**Kick-off: humanoid soccer robot for the university team**

Our robot soccer team needs a new servo-driven humanoid. It has to play in the league's small class and serve gait research between tournaments. The team builds and repairs its own robots, five a year.

**What it must do**
- Walk and kick on indoor artificial turf, get up unaided after a fall, and throw in a 0.2 kg ball over its head.
- Push off with the heel raised while the front of the foot lies flat.
- Lean its trunk 40° to either side and 30° forward.
- Play two ten-minute halves with a rest between them.

**Limits**
- Class rule: no taller than 900 mm.
- No more than 6.5 kg with batteries, so that one student can catch it.
- 12 V nominal supply, to suit our chargers.
- Changing a battery must not restart the computer.
- A flat hand coming from behind must be able to stop all motion. The computer stays on, so that the logs survive.

**Given parts**
- The vision software runs on our single-board computer: 94 x 70 mm, holes 87 x 63 mm apart, 5 V and 4 A.
- Our USB webcam is 94 x 24 x 29 mm without its clip.

**Making and cost**
- Parts for one robot should cost about 12,000 euros. Drives will take most of that, so don't buy more torque than an axis needs.
- Our workshop prints plastic parts on a 200 x 200 mm bed. There is no budget for moulds.
- Students assemble the robot with hex keys and change broken drives at the edge of the pitch. Fastenings must survive repeated opening.

Please start with the loads on one leg, since they will decide the drives. Tell me early where a pose can't be held for long.

---

**1. What one leg has to carry**

I size at the limit of 6.5 kg, or 64 N, and allow 1.3 kg for a leg. The hips are 122 mm apart. On one leg, hip roll holds the body at 61 mm and the free leg at 122 mm: (3.9 x 0.061 + 1.3 x 0.122) x 9.81 = 3.9 N m.

With the knee bent 50° and 5.7 kg above it, it stands 78 mm off the line from hip to ankle: 5.7 x 9.81 x 0.078 = 4.4 N m. In a full squat on both legs each knee needs about 4.0 N m. None of these poses can be held for long: they take about half to four fifths of stall from the servos below, and endless running allows a fifth.

**2. Twenty-six axes, for the heel and the lean**

Twenty axes would walk and kick more cheaply. But a rigid foot rocks on its front edge when the heel lifts, and hips that roll 30° can't give a 40° lean. I add a toe axis to each foot and two axes at the waist. Each shoulder also gets yaw, because its roll stops 5° inward and can't close the hands far round a ball. That gives seven axes a leg, four an arm, two at the waist and two at the neck.

**3. Three servo sizes, each driving its joint directly**

Belts at the knee could double its torque, but would halve its speed and add pulleys and tensioners. Every joint therefore turns straight from a servo horn. I choose one bus-servo family with built-in encoders: small (2.3 N m stall, 72 g), medium (5.5 N m, 126 g) and large (8.0 N m, 153 g). Large ones everywhere would add 26 x 153 - 2,601 = 1,377 g and much cost.

| Axis | Need at 6.5 kg | Servo |
|---|---|---|
| Hip roll | 3.9 N m | large, 49% of stall |
| Hip pitch | stalls with the load 108 mm off the hip | medium |
| Knee | 4.4 N m | medium, 80% |
| Ankle pitch | 64 N x 65 mm = 4.2 N m, weight over the toe axis | medium, 76% |
| Ankle roll | 64 N x 32 mm = 2.0 N m, weight at the inner edge; it stalls with the weight 86 mm outward, short of the outer edge | medium, 37% |
| Waist roll, pitch | about 5 and 7 N m at full lean, arms out (estimate, to be tested) | medium, large |
| Arms | 0.1 kg x 9.81 x 0.394 m = 0.39 N m for half the ball, plus the arm | small |
| Hip yaw, neck, toe | little weight, except at the toe | small |

The knee stays medium because it turns at 348°/s against the large servo's 246°/s, and a straighter stance relieves it: the gait bends the standing knee no more than 30°, which takes 5.7 x 9.81 x 0.048 = 2.7 N m, or 49% of stall, and still lets a foot reach 95 mm ahead. Hip roll is loaded at every step and a medium servo would stand at 71% there, so I pay for the large one.

**4. Hip and ankle axes that cross**

Stacking roll above pitch would add a servo's height to each joint. I put the pitch servo in the middle and the roll servo behind it, so that their axes cross. A yoke of two lapped aluminium angles spans the pitch servo, 53 mm inside. The rear angle is 3 mm thick and takes the roll horn; the front one is 2 mm and takes an idler. Hip and ankle share both angles and the front coupler.

**5. Servo cases as bones**

Between the servos run hollow ABS limbs. Most joints are forks, with one arm on the horn and one on a ball-bearing idler. Fork arms cover half of each disc, so a limb slides on with its servo complete. Five screws an arm in close holes take the torque without backlash. Shoulder yaw and pitch, hip yaw and neck pan hang on the servo's output bearing alone, which saves space.

**6. Spending the 900 mm**

The ankle is 42 mm above the floor; shin and thigh are 202 and 172 mm. The waist adds 82 mm, the trunk and neck 317 mm up to the tilt axis, and the head 55 mm: 870 mm in all. Each foot is 132 mm wide with its ankle only 32 mm from the inner edge, so that the feet can pass.

**7. A trunk whose cards slide out**

A one-piece shell would bury the electronics. I build a cage from two frames, a floor, a shelf and two decks. Batteries lie at the bottom, with two circuit cards above them. Both cards plug into a backplane on the robot's left, where most cables end, so they slide out to the right. The computer hangs under the lower deck. Two fans blow between the decks.

**8. Batteries and stop**

One pack would force a restart. Two three-cell packs of 4 Ah each have a fuse and an ideal diode, so either feeds alone. Foam leaves them room to swell, and one bayonet bolt locks both cases.

The red stop sits on the back's top edge and looks up at 45°. Pressed, it still stands about 12 mm proud of the handle along its own axis. In a fall backward the handle lands first. The first stop contact lies in the servo switch's enable line, with no controller pin behind it.

**9. Leads through moving joints**

Fifteen servo leads leave the backplane. Each carries at most one medium or large servo, because its plug bears 3 A. Leads to knee and ankle run inside the limbs, and each leg's loom hangs in tied service loops behind the waist and hip. Plugs that could do harm if swapped differ in series or in number of poles. The stop's plug has a series to itself, with pins 1.5 mm apart: if it were like the display's, a swap could leave the robot without a working stop.

**Making**
- Limbs, trunk and covers: printed ABS. Five robots a year can't carry a mould. Limbs lie down, so that layers run along them; soles and couplers are solid. Shin and forearm lie across the bed's diagonal.
- Screws run into nuts, standoffs or the servos' own threads, never into printed plastic.
- The right-hand frame tenons locate; the left-hand ones have 0.6 mm a side for shrinkage.
- Brackets: 5052 aluminium, 1.5, 2 and 3 mm, laser-cut and bent on a radius equal to the thickness.
- Locking bolt: 6 mm aluminium rod, sawn and cross-drilled.
- Backplane and cards: FR4 boards.
- Bought: servos, idlers, computer, webcam, packs, connectors, fans, speaker, light ring, display, inertial sensors, sound modules, buttons and stop.

**Assembly and service**
1. Press in the nuts, address and centre the servos, fit idlers.
2. Join the waist servos and screw them to the pelvis; add the hip yaw servos.
3. Build hips, thighs and shins, threading leads before servos close the limbs. Add the finished feet.
4. Build the trunk on its floor, set it on the waist, and add the head.
5. Plug in the leads, then fit the wired back panel and the handle.
6. Slide in the cards, close the sides, insert and lock the batteries.
7. Fit the arms last, since they hang before the side screws.

**Check against the brief**
- Height: met. Of 900 mm it takes 870 mm upright, and at most 878 mm as the head nods.
- Mass: to be weighed. I expect 5.5 kg, and about 6.3 kg if every print were solid.
- Trunk lean: met in range, 45° sideways and 35° forward. With both arms out the waist comes close to stall; whether it carries that at 6.5 kg is to be tested, and it isn't a pose to hold. If it can't, roll needs the large servo and pitch a still stronger one.
- Heel lift: met in range, 0 to 90°. With the foot flat, ankle pitch stalls once the full weight is 5.5 / 64 = 86 mm ahead of it, 21 mm past the toe axis. The toe servo stalls 2.3 / 64 = 36 mm past that axis. The other foot must share late push-off.
- Walking, kicking, getting up and throwing in: to be tested. For getting up, the arms' share of the 64 N has to be worked out first: level and straight, an arm pushes with only 2.3 / 0.394 = 5.8 N, so it may need medium servos.
- Two halves: missed until the heating is worked out. At an estimated 10 A for the servos and up to 3.5 A for the electronics, 8 Ah last about 35 minutes. But endless running allows only a fifth of stall, and hip roll and knee exceed it on every step. They need the rest, which comes only after ten minutes: on one leg half the time, a knee bent 50° would heat 0.8² / 2 / 0.2² = 8 times as much as endless running allows. The gait's 30° bring that down to 0.49² / 2 / 0.2² = 3 times, and hip roll, which straighter knees don't relieve, heats as much. What this comes to over a half has still to be worked out; if it is too high, both axes need stronger servos, for hip roll from beyond the three sizes, at more weight and cost.
- 12 V: open. The three-cell packs have 11.1 V nominal and 12.6 V full; do your chargers suit lithium polymer? Any other charger could set a pack on fire and must be replaced before the first charge.
- Battery change and stop: to be tested. Either pack can feed alone. The stop cuts every servo, but the robot then collapses, so motion ends only on the floor. Does that count as stopped? If not, the legs need brakes. A hand sloping at 45° meets the stop before the handle; an upright one must come in above the handle.
- Computer: met; it fits unaltered, on standoffs 87 x 63 mm apart. Its 4 A and 0.5 A for other parts load a 5 A converter.
- Webcam: to be tested. It fits unaltered, but the tips of its two mounting plates may show in the picture's lower corners. If so, they must be shortened.
- Print bed: met. Across the 200 mm bed's diagonal the shin takes (213 + 57) / √2 = 191 mm each way, and the forearm as much; no other print exceeds 168 mm.
- Hex keys: met for drives and covers, whose screws all have hexagon sockets; the panel buttons, the stop and the computer's standoffs need other tools. May students keep a few spanners at the bench for these?
- Drive changes at the pitch and repeated opening: to be tested. Metal threads serve both.
- Cost: not costed; the parts must be priced against 12,000 euros before release. Mould-free prints, shared hip and ankle parts, and three servo sizes instead of large ones throughout serve it.

Weak spots, still open:
- The hip yaw bearing takes the leg's tilting loads alone, 3.9 N m of them sideways on one leg, and 5.2 x 9.81 = 51 N of thrust. If its rating is lower, the hip needs a separate bearing.
- There are no brakes, so the robot collapses without power; your answer on the stop decides whether that must change.
- The legs can meet within their hip ranges; software must prevent it, from the first powered step.
- A few heavy pads on the boards have no thermal relief and will be hard to solder; the boards must be preheated.

The model below still stands with its knees bent about 50°, lower than the gait walks, and has no stronger servos. I won't release it before the heating is worked out.

design.py (build123d, millimetres) builds the pieces and their assembly, and ends with product, the parts list, where each made piece names the folder of its shop programs. Its other words: bodies: what moves as one, the first standing still; joins: how the copies of a body hold; joints: a tree, each at 0 in the pose drawn; stops: copies that meet at the end of a range; cables: drawn only; order: each copy with the way it comes from, and how far; show: about six seconds of the product at work; yearly: how many are made in a year; spec: the ratings, loads, sizes and flows of such a product; drives: what moves each axis; tools: tool points with their payload; balances: it walks, flies, swims or balances. Part 1 of 4:

FILE: design.py
"""A printed soccer humanoid with 26 bus servos. Left and right are the robot's own; its left is +x."""

import functools
import math
from collections import defaultdict, namedtuple

from build123d import *


X, Y, Z = Vector(1, 0, 0), Vector(0, 1, 0), Vector(0, 0, 1)
BOTH = (-1, 1)
SIDES = {"right": -1, "left": 1}

# ---------------------------------------------------------------- links
HIP_X = 61  # half the hip spacing
THIGH = 172
SHIN = 202
ANKLE_Z = 42  # ankle axes above the floor
TOE_X, TOE_Y, TOE_Z = 37, -65, 22  # middle of the toe servo: outboard of the ankle, ahead of it, above the floor
WAIST_Z = 62  # waist pitch axis above the hips
WAIST_RISE = 20  # waist roll axis above the pitch axis
SHOULDER_X, SHOULDER_Y = 67.5, -22
SHOULDER_OUT, SHOULDER_DROP = 26, 20  # roll axis from the face of the pitch horn
UPPER_ARM = 127
FOREARM = 247
NECK_Y = -10
NECK_RISE = 30  # tilt axis above the pan horn

# ---------------------------------------------------------------- pose: ready to walk
PELVIS_Z, PELVIS_TIP = 377, 13
FEET = {"right": (-52, 36, -6), "left": (75, 27, -5.5)}  # ankle x, ankle y, toes turned about z
POSE = {"waist pitch": -12, "waist roll": 0.5, "neck pan": 16, "head tilt": -18,
        "right shoulder yaw": 5, "right shoulder pitch": 6, "right shoulder roll": 13.5, "right elbow": 3,
        "left shoulder yaw": 14, "left shoulder pitch": -8, "left shoulder roll": -1.2, "left elbow": 0}

# ---------------------------------------------------------------- bought units
Thread = namedtuple("Thread", "pitch clear head socket flats nut")
THREADS = {2: Thread(0.4, 2.4, 3.8, 1.5, 4, 1.6), 2.5: Thread(0.45, 2.8, 4.5, 2, 5, 2), 3: Thread(0.5, 3.4, 5.5, 2.5, 5.5, 2.4)}  # ISO 4762, ISO 4032

# Robotis Dynamixel MX: the pockets and hole patterns that mate with a servo take these sizes.
# A servo's output axis is z, its horn at +z and its tail toward -y. Sizes run from the middle of the output axis.
Servo = namedtuple("Servo", "name depth body nose body_tail width tail flange flange_t column rows tail_hole socket "
                            "disc disc_t face hub circle screw ratio grams stall speed")
MX28 = Servo("MX-28", 17.75, 12.3, 12, 33, 17.8, 38.6, 14.5, 3.5, 15, (5, -12, -29), (8.5, -35.8), -24,
             22, 3, 20.5, 8, 16, 2, 193, 72, 2.3, 300)
MX64 = Servo("MX-64", 20.5, 14.5, 13, 42.5, 20.1, 48.1, 17, 4, 17.3, (6, -16, -38), (11, -45.3), -32,
             28, 3.5, 23.5, 10, 22, 2.5, 200, 126, 5.5, 348)
MX106 = MX64._replace(name="MX-106", depth=23, body_tail=46.5, tail=52.1, flange=19.5, tail_hole=(11, -49.3), face=26, ratio=225, grams=153, stall=8.0, speed=246)
RATED = 1 / 5
ROLL_SERVOS = {"hip": MX106, "ankle": MX64}  # they stand behind the pitch servos
CLOSE_HOLE = {2: 2.2, 2.5: 2.6}
DISC_GAP, HUB_H = 0.7, 2  # under a horn or idler disc; its hub above it
SHAFT, IDLER_BEARING, IDLER_THREAD = 6, 6, 6  # output shaft, idler bearing, length of its M3 screw
PLUG, PLUG_SUNK, PLUG_GRIP = (5, 10, 10), 1, 0.02  # Molex SPOX plug, three poles; its friction lock is this much tight a side
PLAY = 0.3  # a side, round a servo or any other unit in a printed pocket
FIT = 0.15  # a side, between a servo and the printed fork or cheeks that it slides into; their screws close it
LEAD_IN, GLUE = 0.6, 0.1
PEG, PEG_H = 6, 2  # cones that locate one print on another
WEBCAM, WEBCAM_Y = (94, 24, 29), 6
WEBCAM_SLEEVE = (7, 9)  # diameter and length of its cable's strain relief
FOAM, FOAM_W = 2, 12  # foam tape 3 thick, as it is squeezed
FAN, FAN_T, FAN_BORE, FAN_HUB, FAN_PITCH, FAN_AT = 30, 10, 27.6, 16, 24, (72, 39)  # between the decks
SPEAKER, SPEAKER_DEEP, SPEAKER_PITCH, SPEAKER_BASKET, SPEAKER_MAGNET = 52, 26, 42, 46, 34
RING, RING_BORE, RING_LEDS, RING_T = 65.5, 52.3, 24, 3.2
COMPUTER, COMPUTER_HOLES, COMPUTER_AT, USB_PITCH = (94, 70), (87, 63), (-2, 13), 18
STANDOFF, STANDOFF_STUD, STANDOFF_NECK, STANDOFF_THREAD = 6, 6, 0.75, 4.5
DISPLAY, DISPLAY_GLASS, DISPLAY_HOLES, DISPLAY_Z = (96, 58), (76, 54), (89, 51), 150
DISPLAY_SOCKET = (24, 12)
BUTTON, BUTTON_PITCH, BUTTON_DEEP, LOWER_BUTTONS_Z, SWITCH_X = 12, 20, 23, 190, 60
STOP, STOP_COLLAR, STOP_HEAD, STOP_RISE, STOP_TRAVEL = 16, 20, 30, 27, 4  # emergency stop
STOP_RING, STOP_NECK, STOP_DEEP, STOP_TAB, STOP_TAB_PITCH = (-6, -2), 9.5, 28, 6, (8.8, 13.3)  # behind its seat
PACK = (92, 38, 46)
XT60, XT60_NOSE, XT60_FLANGE, XT60_SCREWS = (16, 8), 7, (34, 12, 3), 25  # Amass XT60E, for panels
MODULES = {"Speech module": (32, 38, 26), "Amplifier": (16, 24, 18), "Inertial sensor": (16, 22, 16)}  # x, y, hole pitch along y
MODULE_PLACES = [("Speech module", (-24, -18)), ("Amplifier", (30, -24)), ("Inertial sensor", (8, -24)), ("Inertial sensor", (0, 20))]
MODULE_BOSS = 3

# ---------------------------------------------------------------- aluminium brackets
SHEET, THIN_SHEET, THICK_SHEET = 2, 1.5, 3  # each is bent on a radius of its thickness
STRAP = 23  # width of the U brackets
YOKE_HALF, YOKE_RISE = 26.5, 33  # the two brackets of a hip or ankle: half their inner span, roll axis from their base
ROLL_STRAP, YOKE_LAP = 30, 20  # width of the rear one; how far each laps the other past the middle
MOUNT_RISE = 22.5  # shoulder pitch axis above the yaw horn
SHOULDER_SKEW = 45  # direction of the shoulder bracket's fork ends
CAMERA_SHELF_Z, CAMERA_SHELF_X, CAMERA_SHELF_Y = 22, 36, (8, 42)
CLAMP_HALF, CLAMP_WALL, CLAMP_FOOT, CLAMP_LIP = 29, 2, 5.5, 15  # camera clamp
HEAD_PLATE_HEEL = -12.5  # clears the pan servo when the head looks up
PRONG_Y, PRONG_Z = -17, (3, 30)

# ---------------------------------------------------------------- printed limbs
FORK_TIP = {MX28: 3.5, MX64: 5.5}  # how far a fork arm reaches past the axis
CHEEK = 3
SKIN = 1.6  # walls of covers and hollows
THIGH_HALF, THIGH_DEEP, THIGH_EDGE, THIGH_CROTCH, THIGH_NECK, THIGH_NECK_Z = 29.5, 30, 1.4, -73, 28, (-92, -107)
THIGH_BORE, THIGH_TIE_Z = 19, -36  # the loom is tied to the outer fork arm here
KNEE_CAP, KNEE_CAP_T, KNEE_GABLE, KNEE_EAR = (49, 38), 5, 5, 7.5
FORK_WALL = 5  # under the heads of the M2.5 x 8 horn screws
KNEE_FRONT, KNEE_BOX, KNEE_ROOM = -26, (-32, 2), 23
SHIN_DEEP, SHIN_TUBE, SHIN_TUBE_Z = 30, (21, 30), (-34, -104)
SHIN_Y, SHIN_WALL = -9, 3.2  # the tube stands ahead of the axes, clear of the ankle's roll servo
SHIN_MOUTH = -27  # where the funnel for the leads ends in the tube's bore
ANKLE_EAVES, ANKLE_CROTCH, ANKLE_TAPER = 83, 75, 15  # above the ankle
KNEE_BEND, ANKLE_BEND, ELBOW_BEND = 130, 60, 130
CABLE_BORE, TIE_HOLE = 13, 3  # they pass a servo plug and a cable tie
FOOT_X, HEEL_Y, TOE_FRONT, SOLE_T, TOE_WALL = (-32, 100), 77, -112, 4, 42
SOLE_THIN, SOLE_RIB, SOLE_RIB_H, SOLE_FILLET = 2.4, 4, 13, 2.5  # between its ribs a sole is thinner; their height counts from the floor
SOLE_CROSS_Y, SOLE_GUSSET = ((-24, -18), (28, 33)), (24, 9, 22)  # the ribs from the yoke's seat to the rims; height and lengths of the gussets behind the toe servo
TOE_THIN = 2.6
RIM_T, RIM_LOW, RIM_HIGH, RIM_FRONT, RIM_NOTCH = 3, 8, 19, -59, (-46, 30)
TOE_LUG, TOE_CAP, TOE_ROOF, TOE_SCOOP = 3.5, 24, 2, 14
PELVIS_POST, PELVIS_Y, PELVIS_Z_SPAN, PELVIS_BEAM = 37, (-15.5, 33), (34.5, 73), 41.5
TIE_EYE, TIE_EYE_X = (9, 7), 58  # behind each lower jaw, for the leg's loom: width and length
PELVIS_WRAP = (13, 42)  # the jaws reach round each yaw servo's tail: so far outboard of its axis, and so far back
ARM_HALF, ARM_DEEP, ARM_WAIST, ARM_NECK_Z, ARM_CHEEK_END = 20, MX28.flange + 4.6, 21, (-44, -83), 9
ELBOW_HALF, ELBOW_DEEP, ELBOW_CROTCH, ELBOW_BAR, ELBOW_CORNER = 26, 26, -23, 6, 5
FOREARM_TUBE, FOREARM_WALL, WRIST_Z, COLLAR, BALL, BALL_SPIGOT = 29, 1.6, -209, 52, 55, (47, 5)

# ---------------------------------------------------------------- trunk; z = 0 is the waist roll axis
TRUNK_X, CAGE_X, POST_X = 84, 80, 52
FRONT, REAR = (-44, -36), (62, 70)  # y of the two frames
BAY_Y = (FRONT[1], REAR[0])
FRAME_Y = (FRONT[0] + 5, REAR[1] - 5)  # of the screws in their edges
FRAME_TENON, FRAME_TENON_H = (70, 78), 2.4  # into the floor and the lower deck
LONG_MORTISE = 0.6  # a side: of two tenons the one at the robot's right locates, and the other has this room for the prints' shrinkage
FLOOR, SHELF, LOWER_DECK, UPPER_DECK = (40, 52), (124, 130), (207, 213), (242, 247)  # z of the four levels
FLOOR_Y, HOUSING_NOSE, HOUSING_TOP, HOUSING_FOOT = (-47, 76), -35, 46, 15
CHEST_Y, CHEST_SEAM, CHEST_CORNER, CHEST_Z = -54, 169, 33, 114
BOSS, BOSS_Y, WING_Y, WING_TOP, SHIELD_Y, SHIELD_BEVEL = 104, -68, -63, 146, -56, 9
DIFFUSER, DIFFUSER_BORE, DIFFUSER_SKIN = 77, 46, 1.2
CARRIER_Y, CARRIER_REACH = (-60, -56), 44
BACK_Y, BACK_BOTTOM, BACK_WALL = 84, 106, SKIN
# The stop stands on the back's top edge and looks up and backward: a flat hand meets it well before the handle, and in a fall the handle meets the floor first.
STOP_AT, STOP_SLOPE, STOP_SEAT_T = (-59, 74, 248), 45, 3  # middle of its seat, degrees above level, thickness
HOOD_ROOM, HOOD_WALL = 24, 2.4  # round its body
HANDLE_X, HANDLE_OUT, HANDLE_Z, HANDLE_BAR = 76, 42, (200, 212), 10
HANDLE_FOOT, HANDLE_FOOT_Z, HANDLE_SCREW_X = 5, 172, 61
NECK_BLOCK = 5
BOARD_T = 1.6
CARD_X, CARD_GROOVE, POWER_Z, CONTROL_Z = (-79.5, 47), 2.5, 152, 171  # power and controller boards
CARD_Y = (BAY_Y[0] - CARD_GROOVE + PLAY, BAY_Y[1] + CARD_GROOVE - PLAY)
BACKPLANE_X, BACKPLANE_Y, BACKPLANE_Z, BACKPLANE_TAB = 56, (-33, 59), (98, 203), 8
MIDDLE_Y = sum(BAY_Y) / 2
# The backplane's headers: y, z, and +1 on its outer face or -1 on its inner one
LEG_FEEDS = ("knee", "ankle pitch", "ankle roll", "hip roll", "hip yaw")  # each of these servos has a lead of its own
FEEDS = [name for side, waist in (("left", "waist roll"), ("right", "waist pitch")) for name in (*[f"{side} {joint}" for joint in LEG_FEEDS], waist)]
FEED_PITCH, FEED_Z = (11.5, 12.5), 116
HEADERS = {"right arm": (16, 197, 1), "neck": (28, 197, 1), "left arm": (4, 197, 1), "right fan": (38.5, 197, 1), "left fan": (-7, 197, 1),
           "speech": (-13, 186, 1), "amplifier": (4, 186, 1), "gyro 1": (20.5, 186, 1), "gyro 2": (37, 186, 1), "buttons": (15, 163, 1), "lamps": (42, 163, 1), "stop": (48, 174, 1), "main switch": (50.5, 181.5, 1),
           "computer": (-12, 191.5, -1), "display": (-14, 162, -1), "ring": (-26, 135, -1), "speaker": (-26, 141.5, -1),
           **{name: (MIDDLE_Y + (k // 3 - 1.5) * FEED_PITCH[0], FEED_Z + k % 3 * FEED_PITCH[1], 1) for k, name in enumerate(FEEDS)}}
# These are JST PH, 2 A, so that their leads can't be swapped with those on the other headers, which are Molex SPOX but for the stop's
PH_HEADERS, PH_PITCH = ("gyro 1", "gyro 2", "amplifier", "ring", "right fan", "left fan"), 2
STOP_PITCH = 1.5  # the stop's header alone is JST ZH, 1 A, so that its plug fits nowhere else and no other plug fits it
HEADER_H, BATTERY_PADS_Z, XT60_PITCH = 6, 104, 7.2
POWER_LAMPS = (-12, 0, 12)
PIN_PITCH, CARD_PINS, SOCKET_H = 2.54, {"Power": 32, "Control": 20}, 8.5  # two rows of pins on each card
CARD_ROWS = [BACKPLANE_X - SOCKET_H - PLAY - 1.5 - k * PIN_PITCH for k in (1, 2)]  # where the angled pins are soldered into a card
CASE_X, CASE_W, CASE_WALL, LID_T, FINGER_ROOM = (-70, 36), PACK[1] + 2 * (FOAM + SKIN), SKIN, 10, 6  # battery cases
RIB, RIB_H, RIB_PITCH = 4, 2, 28
CASE_Y = (MIDDLE_Y - 23.5, MIDDLE_Y + 23.5)
CASE_Z = (FLOOR[1], SHELF[0] - 0.5)
BATTERY_Z = sum(CASE_Z) / 2
GROOVE_DEEP = 3
CONTACT_X, CONTACT_W, CONTACT_Z = (CASE_X[1] + LID_T + PLAY, 56), 38, 74
LOCK, LOCK_AT, LOCK_PIN = 6, (-73.3, 88), (2, 10)  # bayonet bolt across both battery cases
LOCK_Y, LUG_Y, KNOB_Y = (FRONT[1] - 5, REAR[1] + 11), REAR[0] + 3, (REAR[1] + 0.6, REAR[1] + 14)
KNOB_PIN_Y = REAR[1] + 6

YAW_SERVO_Z = (LOWER_DECK[1] + UPPER_DECK[0]) / 2
SHOULDER_Z = YAW_SERVO_Z + MX28.face + MOUNT_RISE
PAN_SERVO_Z = UPPER_DECK[1] + NECK_BLOCK + MX28.flange
HIP_YAW_Z = YOKE_RISE + MX28.face
ROLL_HORN_Y = YOKE_HALF + THICK_SHEET
WAIST_HORN_Y = 28
WAIST_SERVO_Y = WAIST_HORN_Y + MX64.face
COMPUTER_Z = LOWER_DECK[0] - STANDOFF - BOARD_T
USB_AT = (COMPUTER_AT[0] - COMPUTER[0] / 2, COMPUTER_AT[1], COMPUTER_Z - 4.25)

# ---------------------------------------------------------------- screws with nuts
# seats: where the heads bear; way: where the heads face; nut: from seat to nut; entry: the side from which the nut goes in; sunk: counterbore
Bolts = namedtuple("Bolts", "d length seats way nut entry sunk")


def grid(xs, ys, zs):
    return [(x, y, z) for x in xs for y in ys for z in zs]


def pair(half, middle=0):
    return (middle - half, middle + half)


CHEST_SCREW_X = (-76, -61, 61, 76)
INWARD = {FRAME_Y[0]: Y, FRAME_Y[1]: -Y}
FLOOR_BOLTS = [Bolts(3, 20, grid(pair(64), [y], [FLOOR[0] + 3]), -Z, 15, INWARD[y], 3) for y in FRAME_Y]
DECK_BOLTS = [Bolts(3, 12, grid(pair(64), [y], [LOWER_DECK[1] - 3]), Z, 8, INWARD[y], 3) for y in FRAME_Y]
POST_BOLTS = Bolts(3, 12, grid(pair(40), [55], [UPPER_DECK[1] - 3]), Z, 7, Y, 3)
UPPER_CHEST_BOLTS = Bolts(3, 16, grid(CHEST_SCREW_X, [CHEST_Y + 3], [184]), -Y, 11, Y, 3)
COLLAR_BOLTS = Bolts(3, 16, grid((-27, 0, 27), [CHEST_Y], [UPPER_DECK[1] - 4.5]), -Y, 12.5, -Z, 0)
LOWER_CHEST_BOLTS = Bolts(3, 12, grid(CHEST_SCREW_X, [CHEST_Y + 3], [153.5]), -Y, 9.4, Y, 3)
CORNER_BOLTS = Bolts(3, 12, grid(pair(76), [FLOOR_Y[0]], [63]), -Y, 7, Y, 0)
SIDE_BOLTS = {side: [Bolts(3, 12, grid([s * (TRUNK_X - 2)], [y], zs), s * X, 6, INWARD[y], 2) for y in FRAME_Y]
              for side, s, zs in (("right", -1, (139, 197)), ("left", 1, (76, 197)))}
DIFFUSER_BOLTS = Bolts(3, 25, grid([0], [CARRIER_Y[0] - 3], pair(CARRIER_REACH, CHEST_Z)), -Y, 21.5, Y, 0)
SPEAKER_BOLTS = Bolts(2.5, 6, grid(pair(SPEAKER_PITCH / 2), [CARRIER_Y[0] - 1], pair(SPEAKER_PITCH / 2, CHEST_Z)), -Y, 3.4, Y, 0)
BACK_BOLTS = Bolts(3, 20, grid(pair(70), [BACK_Y - 3], (118, 164)), Y, 14, -Y, 3)
HANDLE_BOLTS = Bolts(3, 25, grid(pair(HANDLE_SCREW_X), [BACK_Y + HANDLE_FOOT], (178, 192)), Y, 21, -Y, 0)
DISPLAY_Y = BACK_Y - 7.2  # the back of its board
DISPLAY_BOLTS = Bolts(2.5, 6, grid(pair(DISPLAY_HOLES[0] / 2), [DISPLAY_Y], pair(DISPLAY_HOLES[1] / 2, DISPLAY_Z)), -Y, 3.8, Y, 0)
BACKPLANE_BOLTS = Bolts(3, 10, grid([BACKPLANE_X + BOARD_T], (-28, 54), (112, 190)), X, 6.6, -X, 0)
COMPUTER_BOLTS = Bolts(3, STANDOFF_STUD, grid(pair(COMPUTER_HOLES[0] / 2, COMPUTER_AT[0]), pair(COMPUTER_HOLES[1] / 2, COMPUTER_AT[1]), [LOWER_DECK[0]]), -Z, 2.8, Z, 0)  # the standoffs' studs
MODULE_BOLTS = [Bolts(2.5, 10, grid([x], pair(MODULES[name][2] / 2, y), [LOWER_DECK[1] + MODULE_BOSS + BOARD_T]), Z, 7, -Z, 0) for name, (x, y) in MODULE_PLACES]
CONTACT_BOLTS = [Bolts(3, 10, grid([CONTACT_X[0] + 4.7], pair(11.5, y), [FLOOR[1] - 2]), -Z, 5, -X, 10) for y in CASE_Y]
LID_BOLTS = [Bolts(2.5, 16, [(CASE_X[1] + LID_T - 3, 0, s * 30.5)], X, 12, -s * Z, 3) for s in BOTH]  # about the middle of a case
SOLE_BOLTS = Bolts(3, 12, grid(pair(7), pair(15), [SHEET + THICK_SHEET - YOKE_RISE]), Z, 8.6, -Z, 0)
CLAMP_BOLTS = Bolts(2.5, 8, grid(pair(24), [37], [CAMERA_SHELF_Z - SHEET]), -Z, 5, Z, 0)
CHEST_PEGS = grid(pair(68.5), [FRONT[0]], [184])
BACK_PEGS, HANDLE_PEGS = (grid(pair(HANDLE_SCREW_X), [y], [185]) for y in (REAR[1], BACK_Y))


# ================================================================ modelling helpers
def rect(us, vs, radius=0):
    with BuildSketch() as sketch:
        with Locations((sum(us) / 2, sum(vs) / 2)):
            Rectangle(abs(us[1] - us[0]), abs(vs[1] - vs[0]))
        if radius:
            fillet(sketch.vertices(), radius)
    return sketch.sketch


def discs(d, points=((0, 0),)):
    with BuildSketch() as sketch:
        with Locations(*points):
            Circle(d / 2)
    return sketch.sketch


def oval(width, depth):
    with BuildSketch() as sketch:
        Ellipse(width / 2, depth / 2)
    return sketch.sketch


def outline(points, radius=0):
    """A polygon; a third number at a point is that corner's own radius."""
    turn = sum(a[0] * b[1] - b[0] * a[1] for a, b in zip(points, [*points[1:], points[0]]))
    with BuildSketch() as sketch:
        Polygon(*[p[:2] for p in (points if turn > 0 else points[::-1])], align=None)
        for u, v, *own in points:
            if r := own[0] if own else radius:
                fillet(sketch.vertices().sort_by_distance((u, v, 0))[0], r)
    return sketch.sketch


def both_halves(points):
    """The outline that is symmetric about u = 0, from its points at u > 0."""
    return [*points, *[(-u, *rest) for u, *rest in points[::-1]]]


def pad(axis, span, sketch, mode=Mode.ADD):
    """Extrudes a sketch over a span of an axis. The sketch lies in (y, z) for X, (x, z) for Y and (x, y) for Z."""
    low, high = sorted(span)
    plane = Plane.YZ.offset(low) if axis == X else Plane.XZ.offset(-high) if axis == Y else Plane.XY.offset(low)
    extrude(plane * sketch, amount=high - low, dir=plane.z_dir, mode=mode)


def pocket(axis, span, sketch):
    pad(axis, span, sketch, Mode.SUBTRACT)


def block(xs, ys, zs):
    pad(Z, zs, rect(xs, ys))


def notch(xs, ys, zs):
    pocket(Z, zs, rect(xs, ys))


def blend(*levels, mode=Mode.ADD, ruled=False):
    """A loft through (z, sketch) levels."""
    loft([Plane.XY.offset(z) * sketch.face() for z, sketch in levels], ruled=ruled, mode=mode)


def spun(profile, mode=Mode.ADD):
    """Revolves an (r, z) sketch about z."""
    revolve(Plane.XZ * profile, Axis.Z, mode=mode)


def signed(s, span):
    return tuple(s * v for v in span)


def wider(span, by):
    return (min(span) - by, max(span) + by)


def seat_plane(bolts, seat):
    return Plane(seat, x_dir=bolts.entry, z_dir=bolts.way) if abs(bolts.entry.dot(bolts.way)) < 0.5 else \
        Plane(seat, x_dir=Z if abs(bolts.way.Z) < 0.5 else Y, z_dir=bolts.way)


def bolt_holes(*tables, nuts=True):
    """Clearance holes and counterbores and, with nuts, the pockets or slots that trap them."""
    down, up = (Align.CENTER, Align.CENTER, Align.MAX), (Align.CENTER, Align.CENTER, Align.MIN)
    for bolts in tables:
        thread, planes = THREADS[bolts.d], [seat_plane(bolts, seat) for seat in bolts.seats]
        with Locations(*planes):
            Cylinder(thread.clear / 2, bolts.length + 1.5, align=down, mode=Mode.SUBTRACT)
            if bolts.sunk:
                Cylinder(thread.head / 2 + PLAY, bolts.sunk + 0.5, align=up, mode=Mode.SUBTRACT)
        if nuts:
            from_side, flats = abs(bolts.entry.dot(bolts.way)) < 0.5, thread.flats + 0.2
            with BuildSketch() as trap:
                RegularPolygon(flats / 2, 6, major_radius=False)
                if from_side:
                    Rectangle(8, flats, align=(Align.MIN, Align.CENTER))
            extrude([plane.offset(-bolts.nut) * trap.sketch.face() for plane in planes], amount=thread.nut + 0.3 if from_side else 8, dir=-bolts.way, mode=Mode.SUBTRACT)


def pegs(points, way, seats=False):
    """Locating cones that point along way, or their seats."""
    play = FIT * seats
    with Locations(*[Plane(point, z_dir=way) for point in points]):
        Cone(PEG / 2 + play, PEG / 2 - PEG_H, PEG_H + play, align=(Align.CENTER, Align.CENTER, Align.MIN), mode=Mode.SUBTRACT if seats else Mode.ADD)


def on_circle(servo, angles):
    return [(servo.circle / 2 * math.cos(math.radians(a)), servo.circle / 2 * math.sin(math.radians(a))) for a in angles]


ALL_EIGHT, DIAGONAL, FORK_HOLES = range(0, 360, 45), range(45, 360, 90), range(180, 361, 45)


def disc_holes(servo, angles=ALL_EIGHT):
    """Close holes, so that the screws carry the horn's torque without backlash."""
    return discs(CLOSE_HOLE[servo.screw], on_circle(servo, angles))


def hub_slot(servo, length):
    """Lets the hub of a horn or idler slide in from +v, through a flared mouth."""
    r = servo.hub / 2 + PLAY
    with BuildSketch() as slot:
        Circle(r)
        add(outline(both_halves([(r, 0), (r, length - 1), (r + 1, length), (r + 1, length + 1)])))
    return slot.sketch


def fork_cuts(servo):
    """Notch and five holes of a fork arm that comes from -v and covers half the disc."""
    with BuildSketch() as cuts:
        add(hub_slot(servo, FORK_TIP[servo]))
        add(disc_holes(servo, FORK_HOLES))
    return cuts.sketch


def fork_arm(servo, width, root, corner=3):
    with BuildSketch() as arm:
        add(outline(both_halves([(width / 2, root), (width / 2, FORK_TIP[servo], corner)])))
        add(fork_cuts(servo), mode=Mode.SUBTRACT)
    return arm.sketch


def fork_lead_in(servo, z, way):
    """For a fork whose axis is x and whose tips point along way * z."""
    pocket(Y, pair(30), mouth(servo.face + FIT, z + way * FORK_TIP[servo], way))


def mouth(half, at, way, size=LEAD_IN):
    """Chamfers both edges of a gap between u = +-half whose open end lies at v = at and faces way."""
    return outline(both_halves([(half, at - way * size), (half + size, at)]))


def flange_holes(servo, rows=(), tail=False, sides=BOTH):
    """Screw holes of a servo's flange, seen on its face with the tail toward -v."""
    return [(s * servo.column, servo.rows[k]) for s in sides for k in rows] + [(s * servo.tail_hole[0], servo.tail_hole[1]) for s in sides if tail]


def case_room(servo):
    """The raised middle of a servo's face, which a plate on its flanges must clear."""
    return rect(pair(servo.body + PLAY), (-servo.body_tail - PLAY, servo.nose + 4))


def tail_back(points, x=0, y=0):
    """Flange points of a servo that stands on end at (x, y) with its tail toward +y."""
    return [(x + u, y - v) for u, v in points]


CASE_CLEAR = THREADS[2.5].clear
CASE_HEAD = THREADS[2.5].head + 2 * PLAY


# ================================================================ bought pieces
@functools.cache
def make_screw(d, length):
    thread = THREADS[d]
    with BuildPart() as screw:
        spun(outline([(0, -length), (d / 2, -length), (d / 2, 0), (thread.head / 2, 0), (thread.head / 2, d), (0, d)]))
        with BuildSketch(Plane.XY.offset(d)):
            RegularPolygon(thread.socket / 2, 6, major_radius=False)
        extrude(amount=-0.55 * d, mode=Mode.SUBTRACT)
    return screw.part


@functools.cache
def make_nut(d):
    with BuildPart() as nut:
        with BuildSketch():
            RegularPolygon(THREADS[d].flats / 2, 6, major_radius=False)
            Circle(d / 2, mode=Mode.SUBTRACT)
        extrude(amount=THREADS[d].nut)
    return nut.part


def disc_seat(servo):
    return servo.face - servo.disc_t - DISC_GAP


@functools.cache
def make_servo_case(servo):
    body = rect(pair(servo.body), (-servo.body_tail, servo.nose), 3)
    ears = outline(both_halves([(servo.body - 1, servo.nose - 1.5), (servo.width, servo.rows[0] + 3), (servo.width, 6.6 - servo.tail), (servo.width - 6.3, -servo.tail)]))
    side, near, far = servo.flange - servo.flange_t - 2.5, servo.socket + PLUG[1] / 2 + 2, servo.socket - PLUG[1] / 2 - 2
    bay = outline([(far, -side), (near, -side), (near, 0), (near + 3, side), (far, side)])
    guides = Sketch() + [rect(pair(1.2, y), pair(0.4, z)) for _, y, z in grid([0], pair(PLUG[1] / 2 + 1, servo.socket), (-7.5, -9.2))]
    with BuildPart() as case:
        pad(Z, pair(servo.depth), body)
        chamfer(case.edges().group_by(Axis.Z)[0] + case.edges().group_by(Axis.Z)[-1], 0.8)
        for s in BOTH:
            pocket(Z, pair(0.2, s * (servo.flange - servo.flange_t - 2)), rect(pair(30), pair(60)) - rect(pair(servo.body - 0.3), (0.3 - servo.body_tail, servo.nose - 0.3), 2.7))  # seams of the three-part case
            pad(Z, signed(s, (servo.flange - servo.flange_t, servo.flange)), ears)
            pocket(Z, signed(s, (disc_seat(servo), servo.depth)), discs(servo.disc + 0.6))
            pocket(X, signed(s, (servo.body - 0.6, servo.body)), bay - guides if servo != MX28 else bay)  # the socket lies in a bay, beside guides for its wires
            pad(X, signed(s, (servo.body - 1, servo.body + 1.5)), rect(pair(PLUG[1] / 2 + 1.2, servo.socket), pair(PLUG[2] / 2 + 1.2)))  # bus sockets
            pocket(X, signed(s, (servo.body - PLUG_SUNK, servo.width)), rect(pair(PLUG[1] / 2, servo.socket), pair(PLUG[2] / 2)))
            pocket(X, signed(s, (servo.body - PLUG_SUNK, servo.width)), rect(pair(0.7, servo.socket), (0, PLUG[2] / 2 + 1.2)))  # their keyways
        pocket(Z, pair(servo.depth), discs(2.5, flange_holes(servo, (0, 1, 2), True)))
        pocket(Z, (disc_seat(servo) - 6.3, servo.depth), discs(SHAFT + 0.1))
        pocket(Z, (-servo.depth, IDLER_THREAD + 1.5 - disc_seat(servo)), discs(3))
        block(pair(1.3), (servo.nose - 2, servo.nose + 0.3), (1 - servo.depth, -servo.flange + 2))  # status lamp
        pocket(Z, (servo.depth - 0.3, servo.depth), rect(pair(servo.body - 5), pair(3.5, servo.socket)))  # label field
        if servo != MX28:  # vents in the tail
            pocket(Y, (-servo.body_tail, 1 - servo.body_tail), Sketch() + [rect(pair(2.5, x), pair(1.2, z), 1) for x, _, z in grid((-7, 0, 7), [0], (-4.5, 0, 4.5))])
    return case.part


@functools.cache
def make_servo_horn(servo):
    under = servo.face - servo.disc_t
    with BuildPart() as horn:
        spun(outline([(0, disc_seat(servo) - 6), (SHAFT / 2, disc_seat(servo) - 6), (SHAFT / 2, under), (servo.disc / 2, under), (servo.disc / 2, servo.face - 0.3), (servo.disc / 2 - 0.3, servo.face),
                      (servo.hub / 2, servo.face), (servo.hub / 2, servo.face + HUB_H - 0.4), (servo.hub / 2 - 0.4, servo.face + HUB_H), (2.6, servo.face + HUB_H), (2.6, servo.face + 0.5),
                      (2.2, servo.face + 0.5), (2.2, servo.face + HUB_H), (1, servo.face + HUB_H), (1, servo.face + 0.8), (0, servo.face + 0.8)]))
        pocket(Z, (under, servo.face), discs(servo.screw, on_circle(servo, ALL_EIGHT)))
    return horn.part


@functools.cache
def make_idler_disc(servo):
    """Stands over its seat at z = 0."""
    top = DISC_GAP + servo.disc_t
    with BuildPart() as disc:
        spun(outline([(IDLER_BEARING / 2 + 0.03, DISC_GAP), (servo.disc / 2, DISC_GAP), (servo.disc / 2, top - 0.3), (servo.disc / 2 - 0.3, top), (servo.hub / 2, top),
                      (servo.hub / 2, top + 0.7), (IDLER_BEARING / 2 + 0.03, top + 0.7)]))
        pocket(Z, (DISC_GAP, top), discs(servo.screw, on_circle(servo, ALL_EIGHT)))
    return disc.part


@functools.cache
def make_idler_bearing(servo):
    """Flanged ball bearing, cap and M3 screw of an idler set."""
    top, r = DISC_GAP + servo.disc_t, IDLER_BEARING / 2
    with BuildPart() as bearing:
        spun(outline([(0, -IDLER_THREAD), (1.5, -IDLER_THREAD), (1.5, 0), (r + 1, 0), (r + 1, DISC_GAP - 0.05), (r, DISC_GAP - 0.05), (r, top + 0.75),
                      (servo.hub / 2 - 0.2, top + 0.75), (servo.hub / 2 - 0.2, top + 1.3), (2.4, top + 1.3), (2, top + HUB_H), (0, top + HUB_H)]))
        with BuildSketch(Plane.XY.offset(top + HUB_H)):
            RegularPolygon(1, 6, major_radius=False)
        extrude(amount=-1.5, mode=Mode.SUBTRACT)
    return bearing.part


@functools.cache
def make_servo_plug():
    with BuildPart() as plug:
        block((0, PLUG[0]), pair(PLUG[1] / 2 + PLUG_GRIP), pair(PLUG[2] / 2))
        block((0, PLUG[0] - 1), pair(0.5), (0, PLUG[2] / 2 + 1))  # key
        notch((PLUG[0] - 0.5, PLUG[0]), pair(PLUG[1]), (-2.2, -1.6))
    return plug.part


def make_webcam():
    """Its face looks toward -y from y = 0, and it stands on z = 0."""
    wide, deep, high = WEBCAM
    with BuildPart() as camera:
        pad(Y, (0, deep), outline(both_halves([(wide / 2 - 2, 0, 7), (wide / 2 + 0.3, high / 2, 40), (wide / 2 - 2, high, 7)])))
        fillet(camera.faces().sort_by(Axis.Y)[-1].edges(), 3)
        fillet(camera.faces().sort_by(Axis.Y)[0].edges(), 2)
        for d in (66, 72, 76, 80, 84):  # rim of the glass, and the microphone grilles beside it
            pocket(Y, (0, 0.5), (discs(d + 1.4, [(0, high / 2)]) - discs(d, [(0, high / 2)])) & rect(pair(wide / 2), (3, high - 3)))
        pocket(Y, (0, 1), discs(13, [(0, high / 2)]) - discs(10, [(0, high / 2)]))
        pocket(Y, (0, 1.5), discs(6, [(0, high / 2)]))  # lens
        pad(Y, (deep, deep + WEBCAM_SLEEVE[1]), discs(WEBCAM_SLEEVE[0], [(0, high / 2)]))
    return camera.part


def make_camera_pad():
    with BuildPart() as foam:
        block(pair(CLAMP_HALF - 2), pair(FOAM_W / 2), (0, FOAM))
    return foam.part


@functools.cache
def make_fan_frame():
    with BuildPart() as frame:
        pad(Z, (0, FAN_T), rect(pair(FAN / 2), pair(FAN / 2), 2.5) - discs(FAN_BORE) - discs(3.2, [p[:2] for p in grid(pair(FAN_PITCH / 2), pair(FAN_PITCH / 2), [0])]))
        pad(Z, (0, 1.8), discs(FAN_HUB))
        with BuildSketch():
            with PolarLocations(FAN_BORE / 2 - 3, 3, -90):
                Rectangle(7, 3)
        extrude(amount=1.8)
        pad(Z, (0, 7), discs(3))  # motor spindle
    return frame.part


@functools.cache
def make_fan_rotor():
    with BuildPart() as rotor:
        pad(Z, (2.2, FAN_T - 0.5), discs(FAN_HUB))
        pocket(Z, (2.2, 7.2), discs(3.1))
        with Locations((0, 0, 5.8)), PolarLocations(FAN_HUB / 2 + 1.9, 7):
            Box(6, 7.5, 0.7, rotation=(45, 0, 0))
    return rotor.part


def make_speaker():
    """The back of its flange lies on z = 0, and the sound goes to +z."""
    rim, magnet = SPEAKER_BASKET / 2, SPEAKER_MAGNET / 2
    with BuildPart() as speaker:
        pad(Z, (0, 1), rect(pair(SPEAKER / 2), pair(SPEAKER / 2), 5) - discs(SPEAKER_BASKET - 2) - discs(3, [p[:2] for p in grid(pair(SPEAKER_PITCH / 2), pair(SPEAKER_PITCH / 2), [0])]))
        spun(outline([(0, -SPEAKER_DEEP), (magnet, -SPEAKER_DEEP), (magnet, -14), (rim, -2), (rim, 1), (rim - 1, 1), (rim - 2.5, 2.6, 1.2), (rim - 4, 1), (7.5, -7), (5, -3.6, 7), (0, -3.6)]))
        pad(Z, (-5, -1.5), discs(2.4, [(12, v) for v in pair(6)]))  # eyelets of the voice coil's leads
    return speaker.part


def make_led_ring():
    with BuildPart() as ring:
        pad(Z, (0, BOARD_T), discs(RING) - discs(RING_BORE))
        with BuildSketch():
            with PolarLocations((RING + RING_BORE) / 4, RING_LEDS):
                Rectangle(5, 5)
        extrude(amount=RING_T)
    return ring.part


def make_computer():
    """Hangs with its parts downward from z = 0."""
    (wide, deep), holes = COMPUTER, [p[:2] for p in grid(pair(COMPUTER_HOLES[0] / 2), pair(COMPUTER_HOLES[1] / 2), [0])]
    with BuildPart() as computer:
        pad(Z, (0, BOARD_T), rect(pair(wide / 2), pair(deep / 2), 3) - discs(3.2, holes))
        block(pair(20, -8), pair(20), (-4, 0))  # heat sink
        for y in range(-18, 19, 4):
            block(pair(20, -8), pair(0.75, y), (-13, 0))
        pocket(Z, (-13, -4), discs(28, [(-8, 0)]))
        pad(Z, (-12.5, -4), discs(13, [(-8, 0)]))  # the fan in the heat sink, drawn fast
        with Locations((-8, 0, -8.5)), PolarLocations(9.5, 9):
            Box(7, 0.7, 7)
        block((wide / 2 - 19, wide / 2), pair(8, -18), (-13.5, 0))  # network socket
        notch((wide / 2 - 8, wide / 2), pair(6, -18), (-11, -2))
        for y in (0, USB_PITCH):  # double USB sockets
            block((wide / 2 - 19, wide / 2), pair(7.25, y), (-15, 0))
            for z in (-4.25, -11.5):
                notch((wide / 2 - 8, wide / 2), pair(5.75, y), pair(2.25, z))
        block(pair(4.5, 22), (deep / 2 - 14, deep / 2), (-11, 0))  # supply socket
        block(pair(15, -14), (2 - deep / 2, 6 - deep / 2), (-6, 0))  # pin header
    return computer.part


def usb_plug(length):
    """USB type A; x = 0 is the socket's mouth."""
    with BuildPart() as plug:
        block((0, 8), pair(5.75), pair(2.25 + PLUG_GRIP))
        pad(X, (-length, 0), rect(pair(7.5), pair(4), 2))
    return plug.part


def make_usb_plug():
    return usb_plug(16)


def make_wireless_stick():
    return usb_plug(7)


def make_display():
    with BuildPart() as display:
        pad(Z, (0, BOARD_T), rect(pair(DISPLAY[0] / 2), pair(DISPLAY[1] / 2), 2) - discs(2.7, [p[:2] for p in grid(pair(DISPLAY_HOLES[0] / 2), pair(DISPLAY_HOLES[1] / 2), [0])]))
        block(pair(DISPLAY_GLASS[0] / 2), pair(DISPLAY_GLASS[1] / 2), (0, BOARD_T + 5))
        block(pair(6, DISPLAY_SOCKET[0]), pair(2.5, -DISPLAY_SOCKET[1]), (-5, 0))  # socket
    return display.part


@functools.cache
def make_module(name):
    wide, deep, pitch = MODULES[name]
    with BuildPart() as module:
        pad(Z, (0, BOARD_T), rect(pair(wide / 2), pair(deep / 2), 1.5) - discs(2.7, [(0, y) for y in pair(pitch / 2)]))
        block(pair(wide / 7, -2), pair(wide / 7), (0, BOARD_T + 1))  # chip
        block((wide / 2 - 5, wide / 2), pair(5), (0, BOARD_T + 6))  # socket
    return module.part


@functools.cache
def make_button():  # its cap, which travels 1.5, is drawn fast to its body
    with BuildPart() as button:
        spun(outline([(0, -18), (5, -18), (5, -12), (BUTTON / 2, -12), (BUTTON / 2, 0), (7, 0), (7, 1), (6.5, 1.5), (5, 1.5), (5, 1), (4.5, 1), (4.5, 1.8), (0, 1.8)]))
        for x, y, _ in grid(pair(2.5), pair(2), [0]):  # tabs of the contact and of the lamp
            block(pair(0.25, x), pair(1, y), (-BUTTON_DEEP, -18))
    return button.part


@functools.cache
def make_button_nut():
    with BuildPart() as nut:
        with BuildSketch():
            RegularPolygon(7, 6, major_radius=False)
            Circle(BUTTON / 2, mode=Mode.SUBTRACT)
        extrude(amount=3)
    return nut.part


def make_stop_body():
    """Its collar seats on the panel at z = 0."""
    with BuildPart() as body:
        spun(outline([(0, -STOP_NECK), (STOP / 2, -STOP_NECK), (STOP / 2, 0), (STOP_COLLAR / 2, 0), (STOP_COLLAR / 2, 5, 1.2), (6.7, 5), (6.7, 0), (0, 0)]))
    return body.part


def make_stop_head():
    r, under = STOP_HEAD / 2, STOP_RISE - 14
    with BuildPart() as head:
        spun(outline([(0, STOP_TRAVEL), (6.55, STOP_TRAVEL), (6.55, under), (r, under, 1.5), (r, STOP_RISE, 7), (0, STOP_RISE)]))
    return head.part


def make_stop_nut():
    with BuildPart() as nut:
        with BuildSketch(Plane.XY.offset(STOP_RING[0])):
            Circle(STOP_COLLAR / 2)
            with PolarLocations(STOP_COLLAR / 2, 12):
                Circle(1, mode=Mode.SUBTRACT)
            Circle(STOP / 2, mode=Mode.SUBTRACT)
        extrude(amount=STOP_RING[1] - STOP_RING[0])
    return nut.part


def make_stop_contacts():
    with BuildPart() as contacts:
        pad(Z, (-STOP_NECK - 6, -STOP_NECK), rect(pair(STOP_COLLAR / 2), pair(STOP_COLLAR / 2), 2))
        block(pair(8.6), pair(8.9), (-STOP_DEEP, -STOP_NECK))
        for x, y, _ in grid(pair(STOP_TAB_PITCH[0] / 2), pair(STOP_TAB_PITCH[1] / 2), [0]):
            block(pair(1.4, x), pair(0.25, y), (-STOP_DEEP - STOP_TAB, -STOP_DEEP))
    return contacts.part


@functools.cache
def make_standoff():
    """Its hexagon stands on z = 0 and its stud points down."""
    flats = THREADS[3].flats
    with BuildPart() as standoff:
        spun(outline([(0, -STANDOFF_STUD), (1.2, -STANDOFF_STUD), (1.5, 0.3 - STANDOFF_STUD), (1.5, -STANDOFF_NECK), (1.18, -STANDOFF_NECK), (1.18, 0), (2.8, 0), (3.25, 0.45),
                      (3.25, STANDOFF - 0.45), (2.8, STANDOFF), (1.5, STANDOFF), (1.5, STANDOFF - STANDOFF_THREAD), (0, STANDOFF - STANDOFF_THREAD)]))
        with BuildSketch():
            RegularPolygon(flats / 2, 6, major_radius=False, rotation=30)
        extrude(amount=STANDOFF, both=True, mode=Mode.INTERSECT)
    return standoff.part


@functools.cache
def make_lock_pin():
    """Slotted spring pin ISO 8752, as it sits in its hole."""
    d, length = LOCK_PIN
    with BuildPart() as pin:
        spun(outline([(0.3 * d, 0), (0.4 * d, 0), (d / 2, 0.45), (d / 2, length - 0.45), (0.4 * d, length), (0.3 * d, length)]))
        notch(pair(0.12), (-d, 0), (0, length))
    return pin.part


def make_wave_washer():
    """At its fitted height."""
    with BuildPart() as washer:
        pad(Z, (0, 0.5), discs(12) - discs(LOCK + 0.4))
    return washer.part


@functools.cache
def make_battery():
    with BuildPart() as pack:
        Box(*PACK)
        fillet(pack.edges().filter_by(Axis.X), 3)
    return pack.part


@functools.cache
def make_battery_foam():
    """Tape wound round a pack: once over its ends, and twice across."""
    long, wide, high = (pair(size / 2) for size in PACK)
    with BuildPart() as foam:
        pad(Z, pair(FOAM_W / 2), rect(wider(long, FOAM), wider(wide, FOAM), FOAM) - rect(long, wide))
        for x in wider(long, -FOAM_W / 2 - 2):
            pad(X, pair(FOAM_W / 2, x), rect(wider(wide, FOAM), wider(high, FOAM), 3 + FOAM) - rect(wide, high, 3))
    return foam.part


def xt60(less=0):
    """Section of an Amass XT60 connector, keyed by two cut corners."""
    u, v = XT60[0] / 2 - less, XT60[1] / 2 - less
    return outline([(-u, -v), (u - 2, -v), (u, 2 - v), (u, v - 2), (u - 2, v), (-u, v)])


XT60_HOLES, XT60_POLES = [(u, 0) for u in pair(XT60_SCREWS / 2)], [(u, 0) for u in pair(XT60_PITCH / 2)]
XT60_SHANK, XT60_LONG = 5, 11  # from the plug's flange to its nose; length of the socket
XT60_GRIP = 2.6  # how far a screw reaches into a flange's nut


def xt60_flange(more=0):
    return rect(pair(XT60_FLANGE[0] / 2 + more), pair(XT60_FLANGE[1] / 2 + more), 3)


@functools.cache
def make_battery_plug():
    """x = 0 is the root of its nose."""
    with BuildPart() as plug:
        pad(X, (0, XT60_NOSE), xt60(1.1))
        chamfer(plug.faces().sort_by(Axis.X)[-1].edges(), 0.8)
        pocket(X, (0, XT60_NOSE), discs(3.6, XT60_POLES))
        pad(X, (-XT60_SHANK, 0), xt60())
        pad(X, (-XT60_SHANK - XT60_FLANGE[2], -XT60_SHANK), xt60_flange() - discs(2.5, XT60_HOLES))
    return plug.part


@functools.cache
def make_battery_socket():
    """x = 0 is its mouth."""
    with BuildPart() as socket:
        pad(X, (0, XT60_LONG), xt60())
        pad(X, (0, XT60_FLANGE[2]), xt60_flange() - discs(2.5, XT60_HOLES))
        pocket(X, (0, XT60_NOSE), xt60(1) - discs(3.5, XT60_POLES))
    return socket.part


@functools.cache
def make_card_socket(card):
    """Two-row socket of 2.54 mm pitch; it stands on the backplane at x = 0."""
    half = CARD_PINS[card] * PIN_PITCH / 2
    with BuildPart() as socket:
        block((-SOCKET_H, 0), pair(half + 0.25), pair(PIN_PITCH))
        for z in pair(PIN_PITCH / 2):
            notch((-SOCKET_H, -2), pair(half - 0.8), pair(0.4, z))
    return socket.part

@functools.cache
def make_card_plug(card):
    """Two-row angled header of 2.54 mm pitch with 6 mm pins, its rows drawn as strips; x = 0 is the backplane, and the card lies at z = -2.54."""
    half, face = CARD_PINS[card] * PIN_PITCH / 2, -SOCKET_H - PLAY
    with BuildPart() as plug:
        block((face - PIN_PITCH, face), pair(half), pair(PIN_PITCH))
        for z, x in zip(pair(PIN_PITCH / 2), CARD_ROWS):
            block((x - BACKPLANE_X, face + 6), pair(half - 0.95), pair(0.32, z))
            block(pair(0.32, x - BACKPLANE_X), pair(half - 0.95), (-PIN_PITCH, z + 0.32))
    return plug.part


# ================================================================ aluminium brackets
def channel(half, legs, t, length):
    """A U of sheet along x: its base on z = 0, its legs outside y = +-half and as high as legs."""
    pad(X, length, outline([(-half - t, 0, 2 * t), (half + t, 0, 2 * t), (half + t, legs), (half, legs), (half, t, t), (-half, t, t), (-half, legs), (-half - t, legs)]))


def horn_seat(t):
    pocket(Z, (0, t), discs(MX28.hub + 2 * PLAY) + disc_holes(MX28))


def strap_end(rise):
    return outline(both_halves([(STRAP / 2, 0), (STRAP / 2, rise + FORK_TIP[MX28], 2)]))


def yoke_half(way, t, leg):
    """An L of sheet: its base on z = 0 has the holes for a yaw horn and for a sole, and its leg stands outside y = way * YOKE_HALF."""
    outer, high = YOKE_HALF + t, leg.bounding_box().max.Y
    section = [(-YOKE_LAP, 0), (outer, 0, 2 * t), (outer, high), (YOKE_HALF, high), (YOKE_HALF, t, t), (-YOKE_LAP, t)]
    pad(X, pair(leg.bounding_box().max.X), outline([(way * u, *rest) for u, *rest in section]))
    pad(Y, pair(2 * YOKE_HALF), leg, Mode.INTERSECT)
    horn_seat(t)
    pocket(Z, (0, t), discs(THREADS[3].clear, [seat[:2] for seat in SOLE_BOLTS.seats]))


@functools.cache
def make_leg_bracket():
    """Front half of the yoke of a hip or ankle, forked for the idler."""
    with BuildPart() as bracket:
        yoke_half(-1, SHEET, strap_end(YOKE_RISE))
        pocket(Y, (-2 * YOKE_HALF, 0), Pos(0, YOKE_RISE) * fork_cuts(MX28))
        pocket(Y, (-2 * YOKE_HALF, 0), discs(2, [(x, 14) for x in pair(8)]))  # for cable ties
    return bracket.part


@functools.cache
def make_roll_bracket():
    """Rear half of that yoke. It is screwed to the roll horn all round before it is laid in the front half."""
    rise = YOKE_RISE - SHEET
    with BuildPart() as bracket:
        yoke_half(1, THICK_SHEET, rect(pair(ROLL_STRAP / 2), (0, rise)) + discs(ROLL_STRAP, [(0, rise)]))
        pocket(Y, (0, 2 * YOKE_HALF), Pos(0, rise) * (discs(MX64.hub + 2 * PLAY) + disc_holes(MX64)))
    return bracket.part


def make_neck_bracket():
    with BuildPart() as bracket:
        channel(MX28.face, 2 * NECK_RISE, SHEET, pair(STRAP / 2))
        pad(Y, pair(2 * MX28.face), strap_end(NECK_RISE), Mode.INTERSECT)
        pocket(Y, pair(2 * MX28.face), Pos(0, NECK_RISE) * fork_cuts(MX28))
        horn_seat(SHEET)
    return bracket.part


@functools.cache
def make_shoulder_bracket():
    """Its base lies on the pitch horn; +z is outward and +x is down the arm."""
    end = Pos(SHOULDER_DROP, SHOULDER_OUT) * Rot(0, 0, -SHOULDER_SKEW)
    upper, lower = [(end * Pos(u, FORK_TIP[MX28])).position for u in pair(STRAP / 2)]
    heel = lower.X - (lower.Y - 3 * SHEET) * math.tan(math.radians(SHOULDER_SKEW))
    with BuildPart() as bracket:
        channel(MX28.face, 2 * SHOULDER_OUT, SHEET, (-STRAP / 2, 2 * SHOULDER_DROP))
        pad(Y, pair(2 * MX28.face), outline([(-STRAP / 2, 0), (heel, 0), (heel, 3 * SHEET), (lower.X, lower.Y, 2), (upper.X, upper.Y, 2), (-STRAP / 2, 15, 5)]), Mode.INTERSECT)
        pocket(Y, pair(2 * MX28.face), end * fork_cuts(MX28))
        pocket(Y, pair(2 * MX28.face), discs(2, [(-6, 12), (10, 10)]))  # for cable ties
        horn_seat(SHEET)
    return bracket.part


@functools.cache
def make_shoulder_mount():
    """Carries the pitch servo, tail toward +x, on the yaw horn."""
    length = (-STRAP / 2, 4 - MX28.rows[1])
    with BuildPart() as mount:
        channel(MX28.flange, MOUNT_RISE - MX28.body - 0.1, THIN_SHEET, length)
        pocket(Y, pair(MX28.face), discs(2.7, [(-v, MOUNT_RISE - MX28.column) for v in MX28.rows[:2]]))
        horn_seat(THIN_SHEET)
    return mount.part


HEAD_PLATE_HOLES = [(-MX28.rows[0], MX28.column), *[(-v, u) for u, v in flange_holes(MX28, tail=True)]]


def make_left_head_plate():
    """Lies on the tilt servo's flange; +x is backward, +y is up, and its shelf for the webcam is bent outward to +z."""
    bend, inner, tail = CAMERA_SHELF_Z - 2 * SHEET, MX28.body + PLAY, MX28.body_tail + PLAY
    (front, back), out = CAMERA_SHELF_Y, CAMERA_SHELF_X - MX28.flange
    with BuildPart() as plate:
        pad(Z, (0, SHEET), outline([(PRONG_Y, PRONG_Z[0], 1), (-inner, PRONG_Z[0], 1), (-inner, inner), (tail, inner), (tail, HEAD_PLATE_HEEL, 2), (back, HEAD_PLATE_HEEL, 2),
                                    (back, bend), (front, bend), (front, bend - 1.5, 0.9), (WEBCAM_Y, bend - 1.5, 0.9), (WEBCAM_Y, PRONG_Z[1], 2), (PRONG_Y, PRONG_Z[1], 4)]))
        pad(X, CAMERA_SHELF_Y, outline([(bend, 0), (CAMERA_SHELF_Z, 0, 2 * SHEET - 0.001), (CAMERA_SHELF_Z, out), (CAMERA_SHELF_Z - SHEET, out), (CAMERA_SHELF_Z - SHEET, SHEET, SHEET - 0.001), (bend, SHEET)]))
        pocket(Z, (0, SHEET), discs(2.7, HEAD_PLATE_HOLES))
        pocket(Y, (bend, CAMERA_SHELF_Z), discs(2.7, [(y, x - MX28.flange) for x, y, _ in CLAMP_BOLTS.seats if x > 0]))
    return plate.part


def make_right_head_plate():
    return mirror(make_left_head_plate(), Plane.YZ)


WEBCAM_BACK, WEBCAM_TOP = WEBCAM_Y + WEBCAM[1], CAMERA_SHELF_Z + WEBCAM[2]


def make_camera_clamp():
    """Printed. Holds the webcam against the head plates' prongs, presses it on their shelves through a foam pad, and centres it by its strain relief."""
    back, roof, foot, lip = WEBCAM_BACK + CLAMP_WALL, WEBCAM_TOP + FOAM, CAMERA_SHELF_Z + CLAMP_FOOT, WEBCAM_BACK - CLAMP_LIP
    slot, middle = WEBCAM_SLEEVE[0] / 2 + FIT, CAMERA_SHELF_Z + WEBCAM[2] / 2
    with BuildPart() as clamp:
        pad(X, pair(CLAMP_HALF), outline([(WEBCAM_BACK, CAMERA_SHELF_Z + LEAD_IN), (WEBCAM_BACK + LEAD_IN, CAMERA_SHELF_Z), (CAMERA_SHELF_Y[1], CAMERA_SHELF_Z), (CAMERA_SHELF_Y[1], foot, 1), (back, foot, 1),
                                          (back, roof + CLAMP_WALL, 3), (lip, roof + CLAMP_WALL, 1), (lip, roof), (WEBCAM_BACK, roof, 1)]))
        pocket(Y, (WEBCAM_BACK, CAMERA_SHELF_Y[1]), discs(2 * slot, [(0, middle)]) + outline(both_halves([(slot, middle), (slot, middle - 4), (slot + 10, CAMERA_SHELF_Z)])))
        bolt_holes(CLAMP_BOLTS)
    return clamp.part


# ================================================================ printed pieces of the legs
def coupler_cheeks(servo, s, far, span, holes):
    """Two cheeks on the front (s = -1) or rear flanges of a servo whose axis is x."""
    near = s * (servo.body + PLAY)
    for side in BOTH:
        pad(X, signed(side, (servo.flange + FIT, servo.flange + CHEEK)), rect((near, far), span) - discs(CASE_CLEAR, [(s * servo.column, z) for z in holes]))
    pocket(Z, span, mouth(servo.flange + FIT, near, -s, LEAD_IN / 2))


COUPLER_Y = MX64.width + PLAY
IDLER_SEAT_Y = DISC_GAP + MX28.disc_t - YOKE_HALF


def idler_bolts(z):
    return Bolts(3, IDLER_THREAD, [(0, IDLER_SEAT_Y, z)], -Y, 3.2, Y, 0)


def front_coupler(servo, plate, cheeks, holes, idler_z):
    block(pair(servo.flange + CHEEK), (IDLER_SEAT_Y, -COUPLER_Y), plate)
    coupler_cheeks(servo, -1, IDLER_SEAT_Y, cheeks, holes)
    pad(Y, (IDLER_SEAT_Y, -servo.body - PLAY), rect(pair(9), pair(5.5, idler_z), 2))  # boss for the idler's nut
    bolt_holes(idler_bolts(idler_z))


@functools.cache
def make_front_coupler():
    """On the pitch servo of a hip or ankle; carries the idler of the roll axis."""
    with BuildPart() as coupler:
        front_coupler(MX64, (-20, 13), (-20, 10), MX64.rows[:2], 0)
    return coupler.part


ROLL_FLANGE_Y = ROLL_HORN_Y + MX64.face - MX64.flange  # the same for both sizes of roll servo
COUPLER_HOLES = [(MX64.column, z) for z in MX64.rows[::2]]  # on the pitch servo


def roll_holes(roll):
    return flange_holes(roll, (1,), True)


def rear_coupler(roll):
    """Joins a roll servo to the pitch servo in front of it, and passes between the arms of that servo's fork."""
    half, inner, near = MX64.face - DISC_GAP, MX64.flange + FIT, MX64.body + FIT
    top, step, low = MX64.rows[0] + 4, -2, MX64.rows[2] - 4  # above the step the roll bracket swings behind the cheeks
    plate = (ROLL_HORN_Y + 0.5, ROLL_FLANGE_Y)
    with BuildPart() as coupler:
        pad(Y, plate, outline(both_halves([(half, step), (half, low), (roll.tail_hole[0] + 3, -roll.tail - 1.5, 2)])) - discs(roll.disc + 1))
        for s in BOTH:
            pad(X, signed(s, (inner, half)), outline([(near, top), (YOKE_HALF - 1, top, 3), (YOKE_HALF - 1, step), (plate[0], step), (plate[0], low), (near, low)]))
            for y, z in COUPLER_HOLES:  # the heads lie under the fork
                pocket(X, signed(s, (MX64.flange + CHEEK, half)), rect((y - CASE_HEAD, y + CASE_HEAD / 2), pair(CASE_HEAD / 2, z), 2.4))
        pocket(X, pair(half), discs(CASE_CLEAR, COUPLER_HOLES))
        pocket(Y, (near, plate[0]), mouth(inner, low, -1))
        pocket(Y, (ROLL_HORN_Y + roll.face - roll.depth - PLAY, plate[1]), case_room(roll))
        pocket(Y, plate, discs(CASE_CLEAR, roll_holes(roll)))
        pocket(Y, (0, ROLL_FLANGE_Y - FORK_WALL), discs(CASE_HEAD, roll_holes(roll)))  # room for the heads and the driver
    return coupler.part


@functools.cache
def make_hip_coupler():
    return rear_coupler(ROLL_SERVOS["hip"])


@functools.cache
def make_ankle_coupler():
    return rear_coupler(ROLL_SERVOS["ankle"])


LYING = Plane((0, 0, 0), x_dir=-Z, z_dir=-Y)  # of a long limb: x runs down it and z looks forward
KNEE_HOLES = [(u, -THIGH - v) for u, v in flange_holes(MX64, tail=True)]
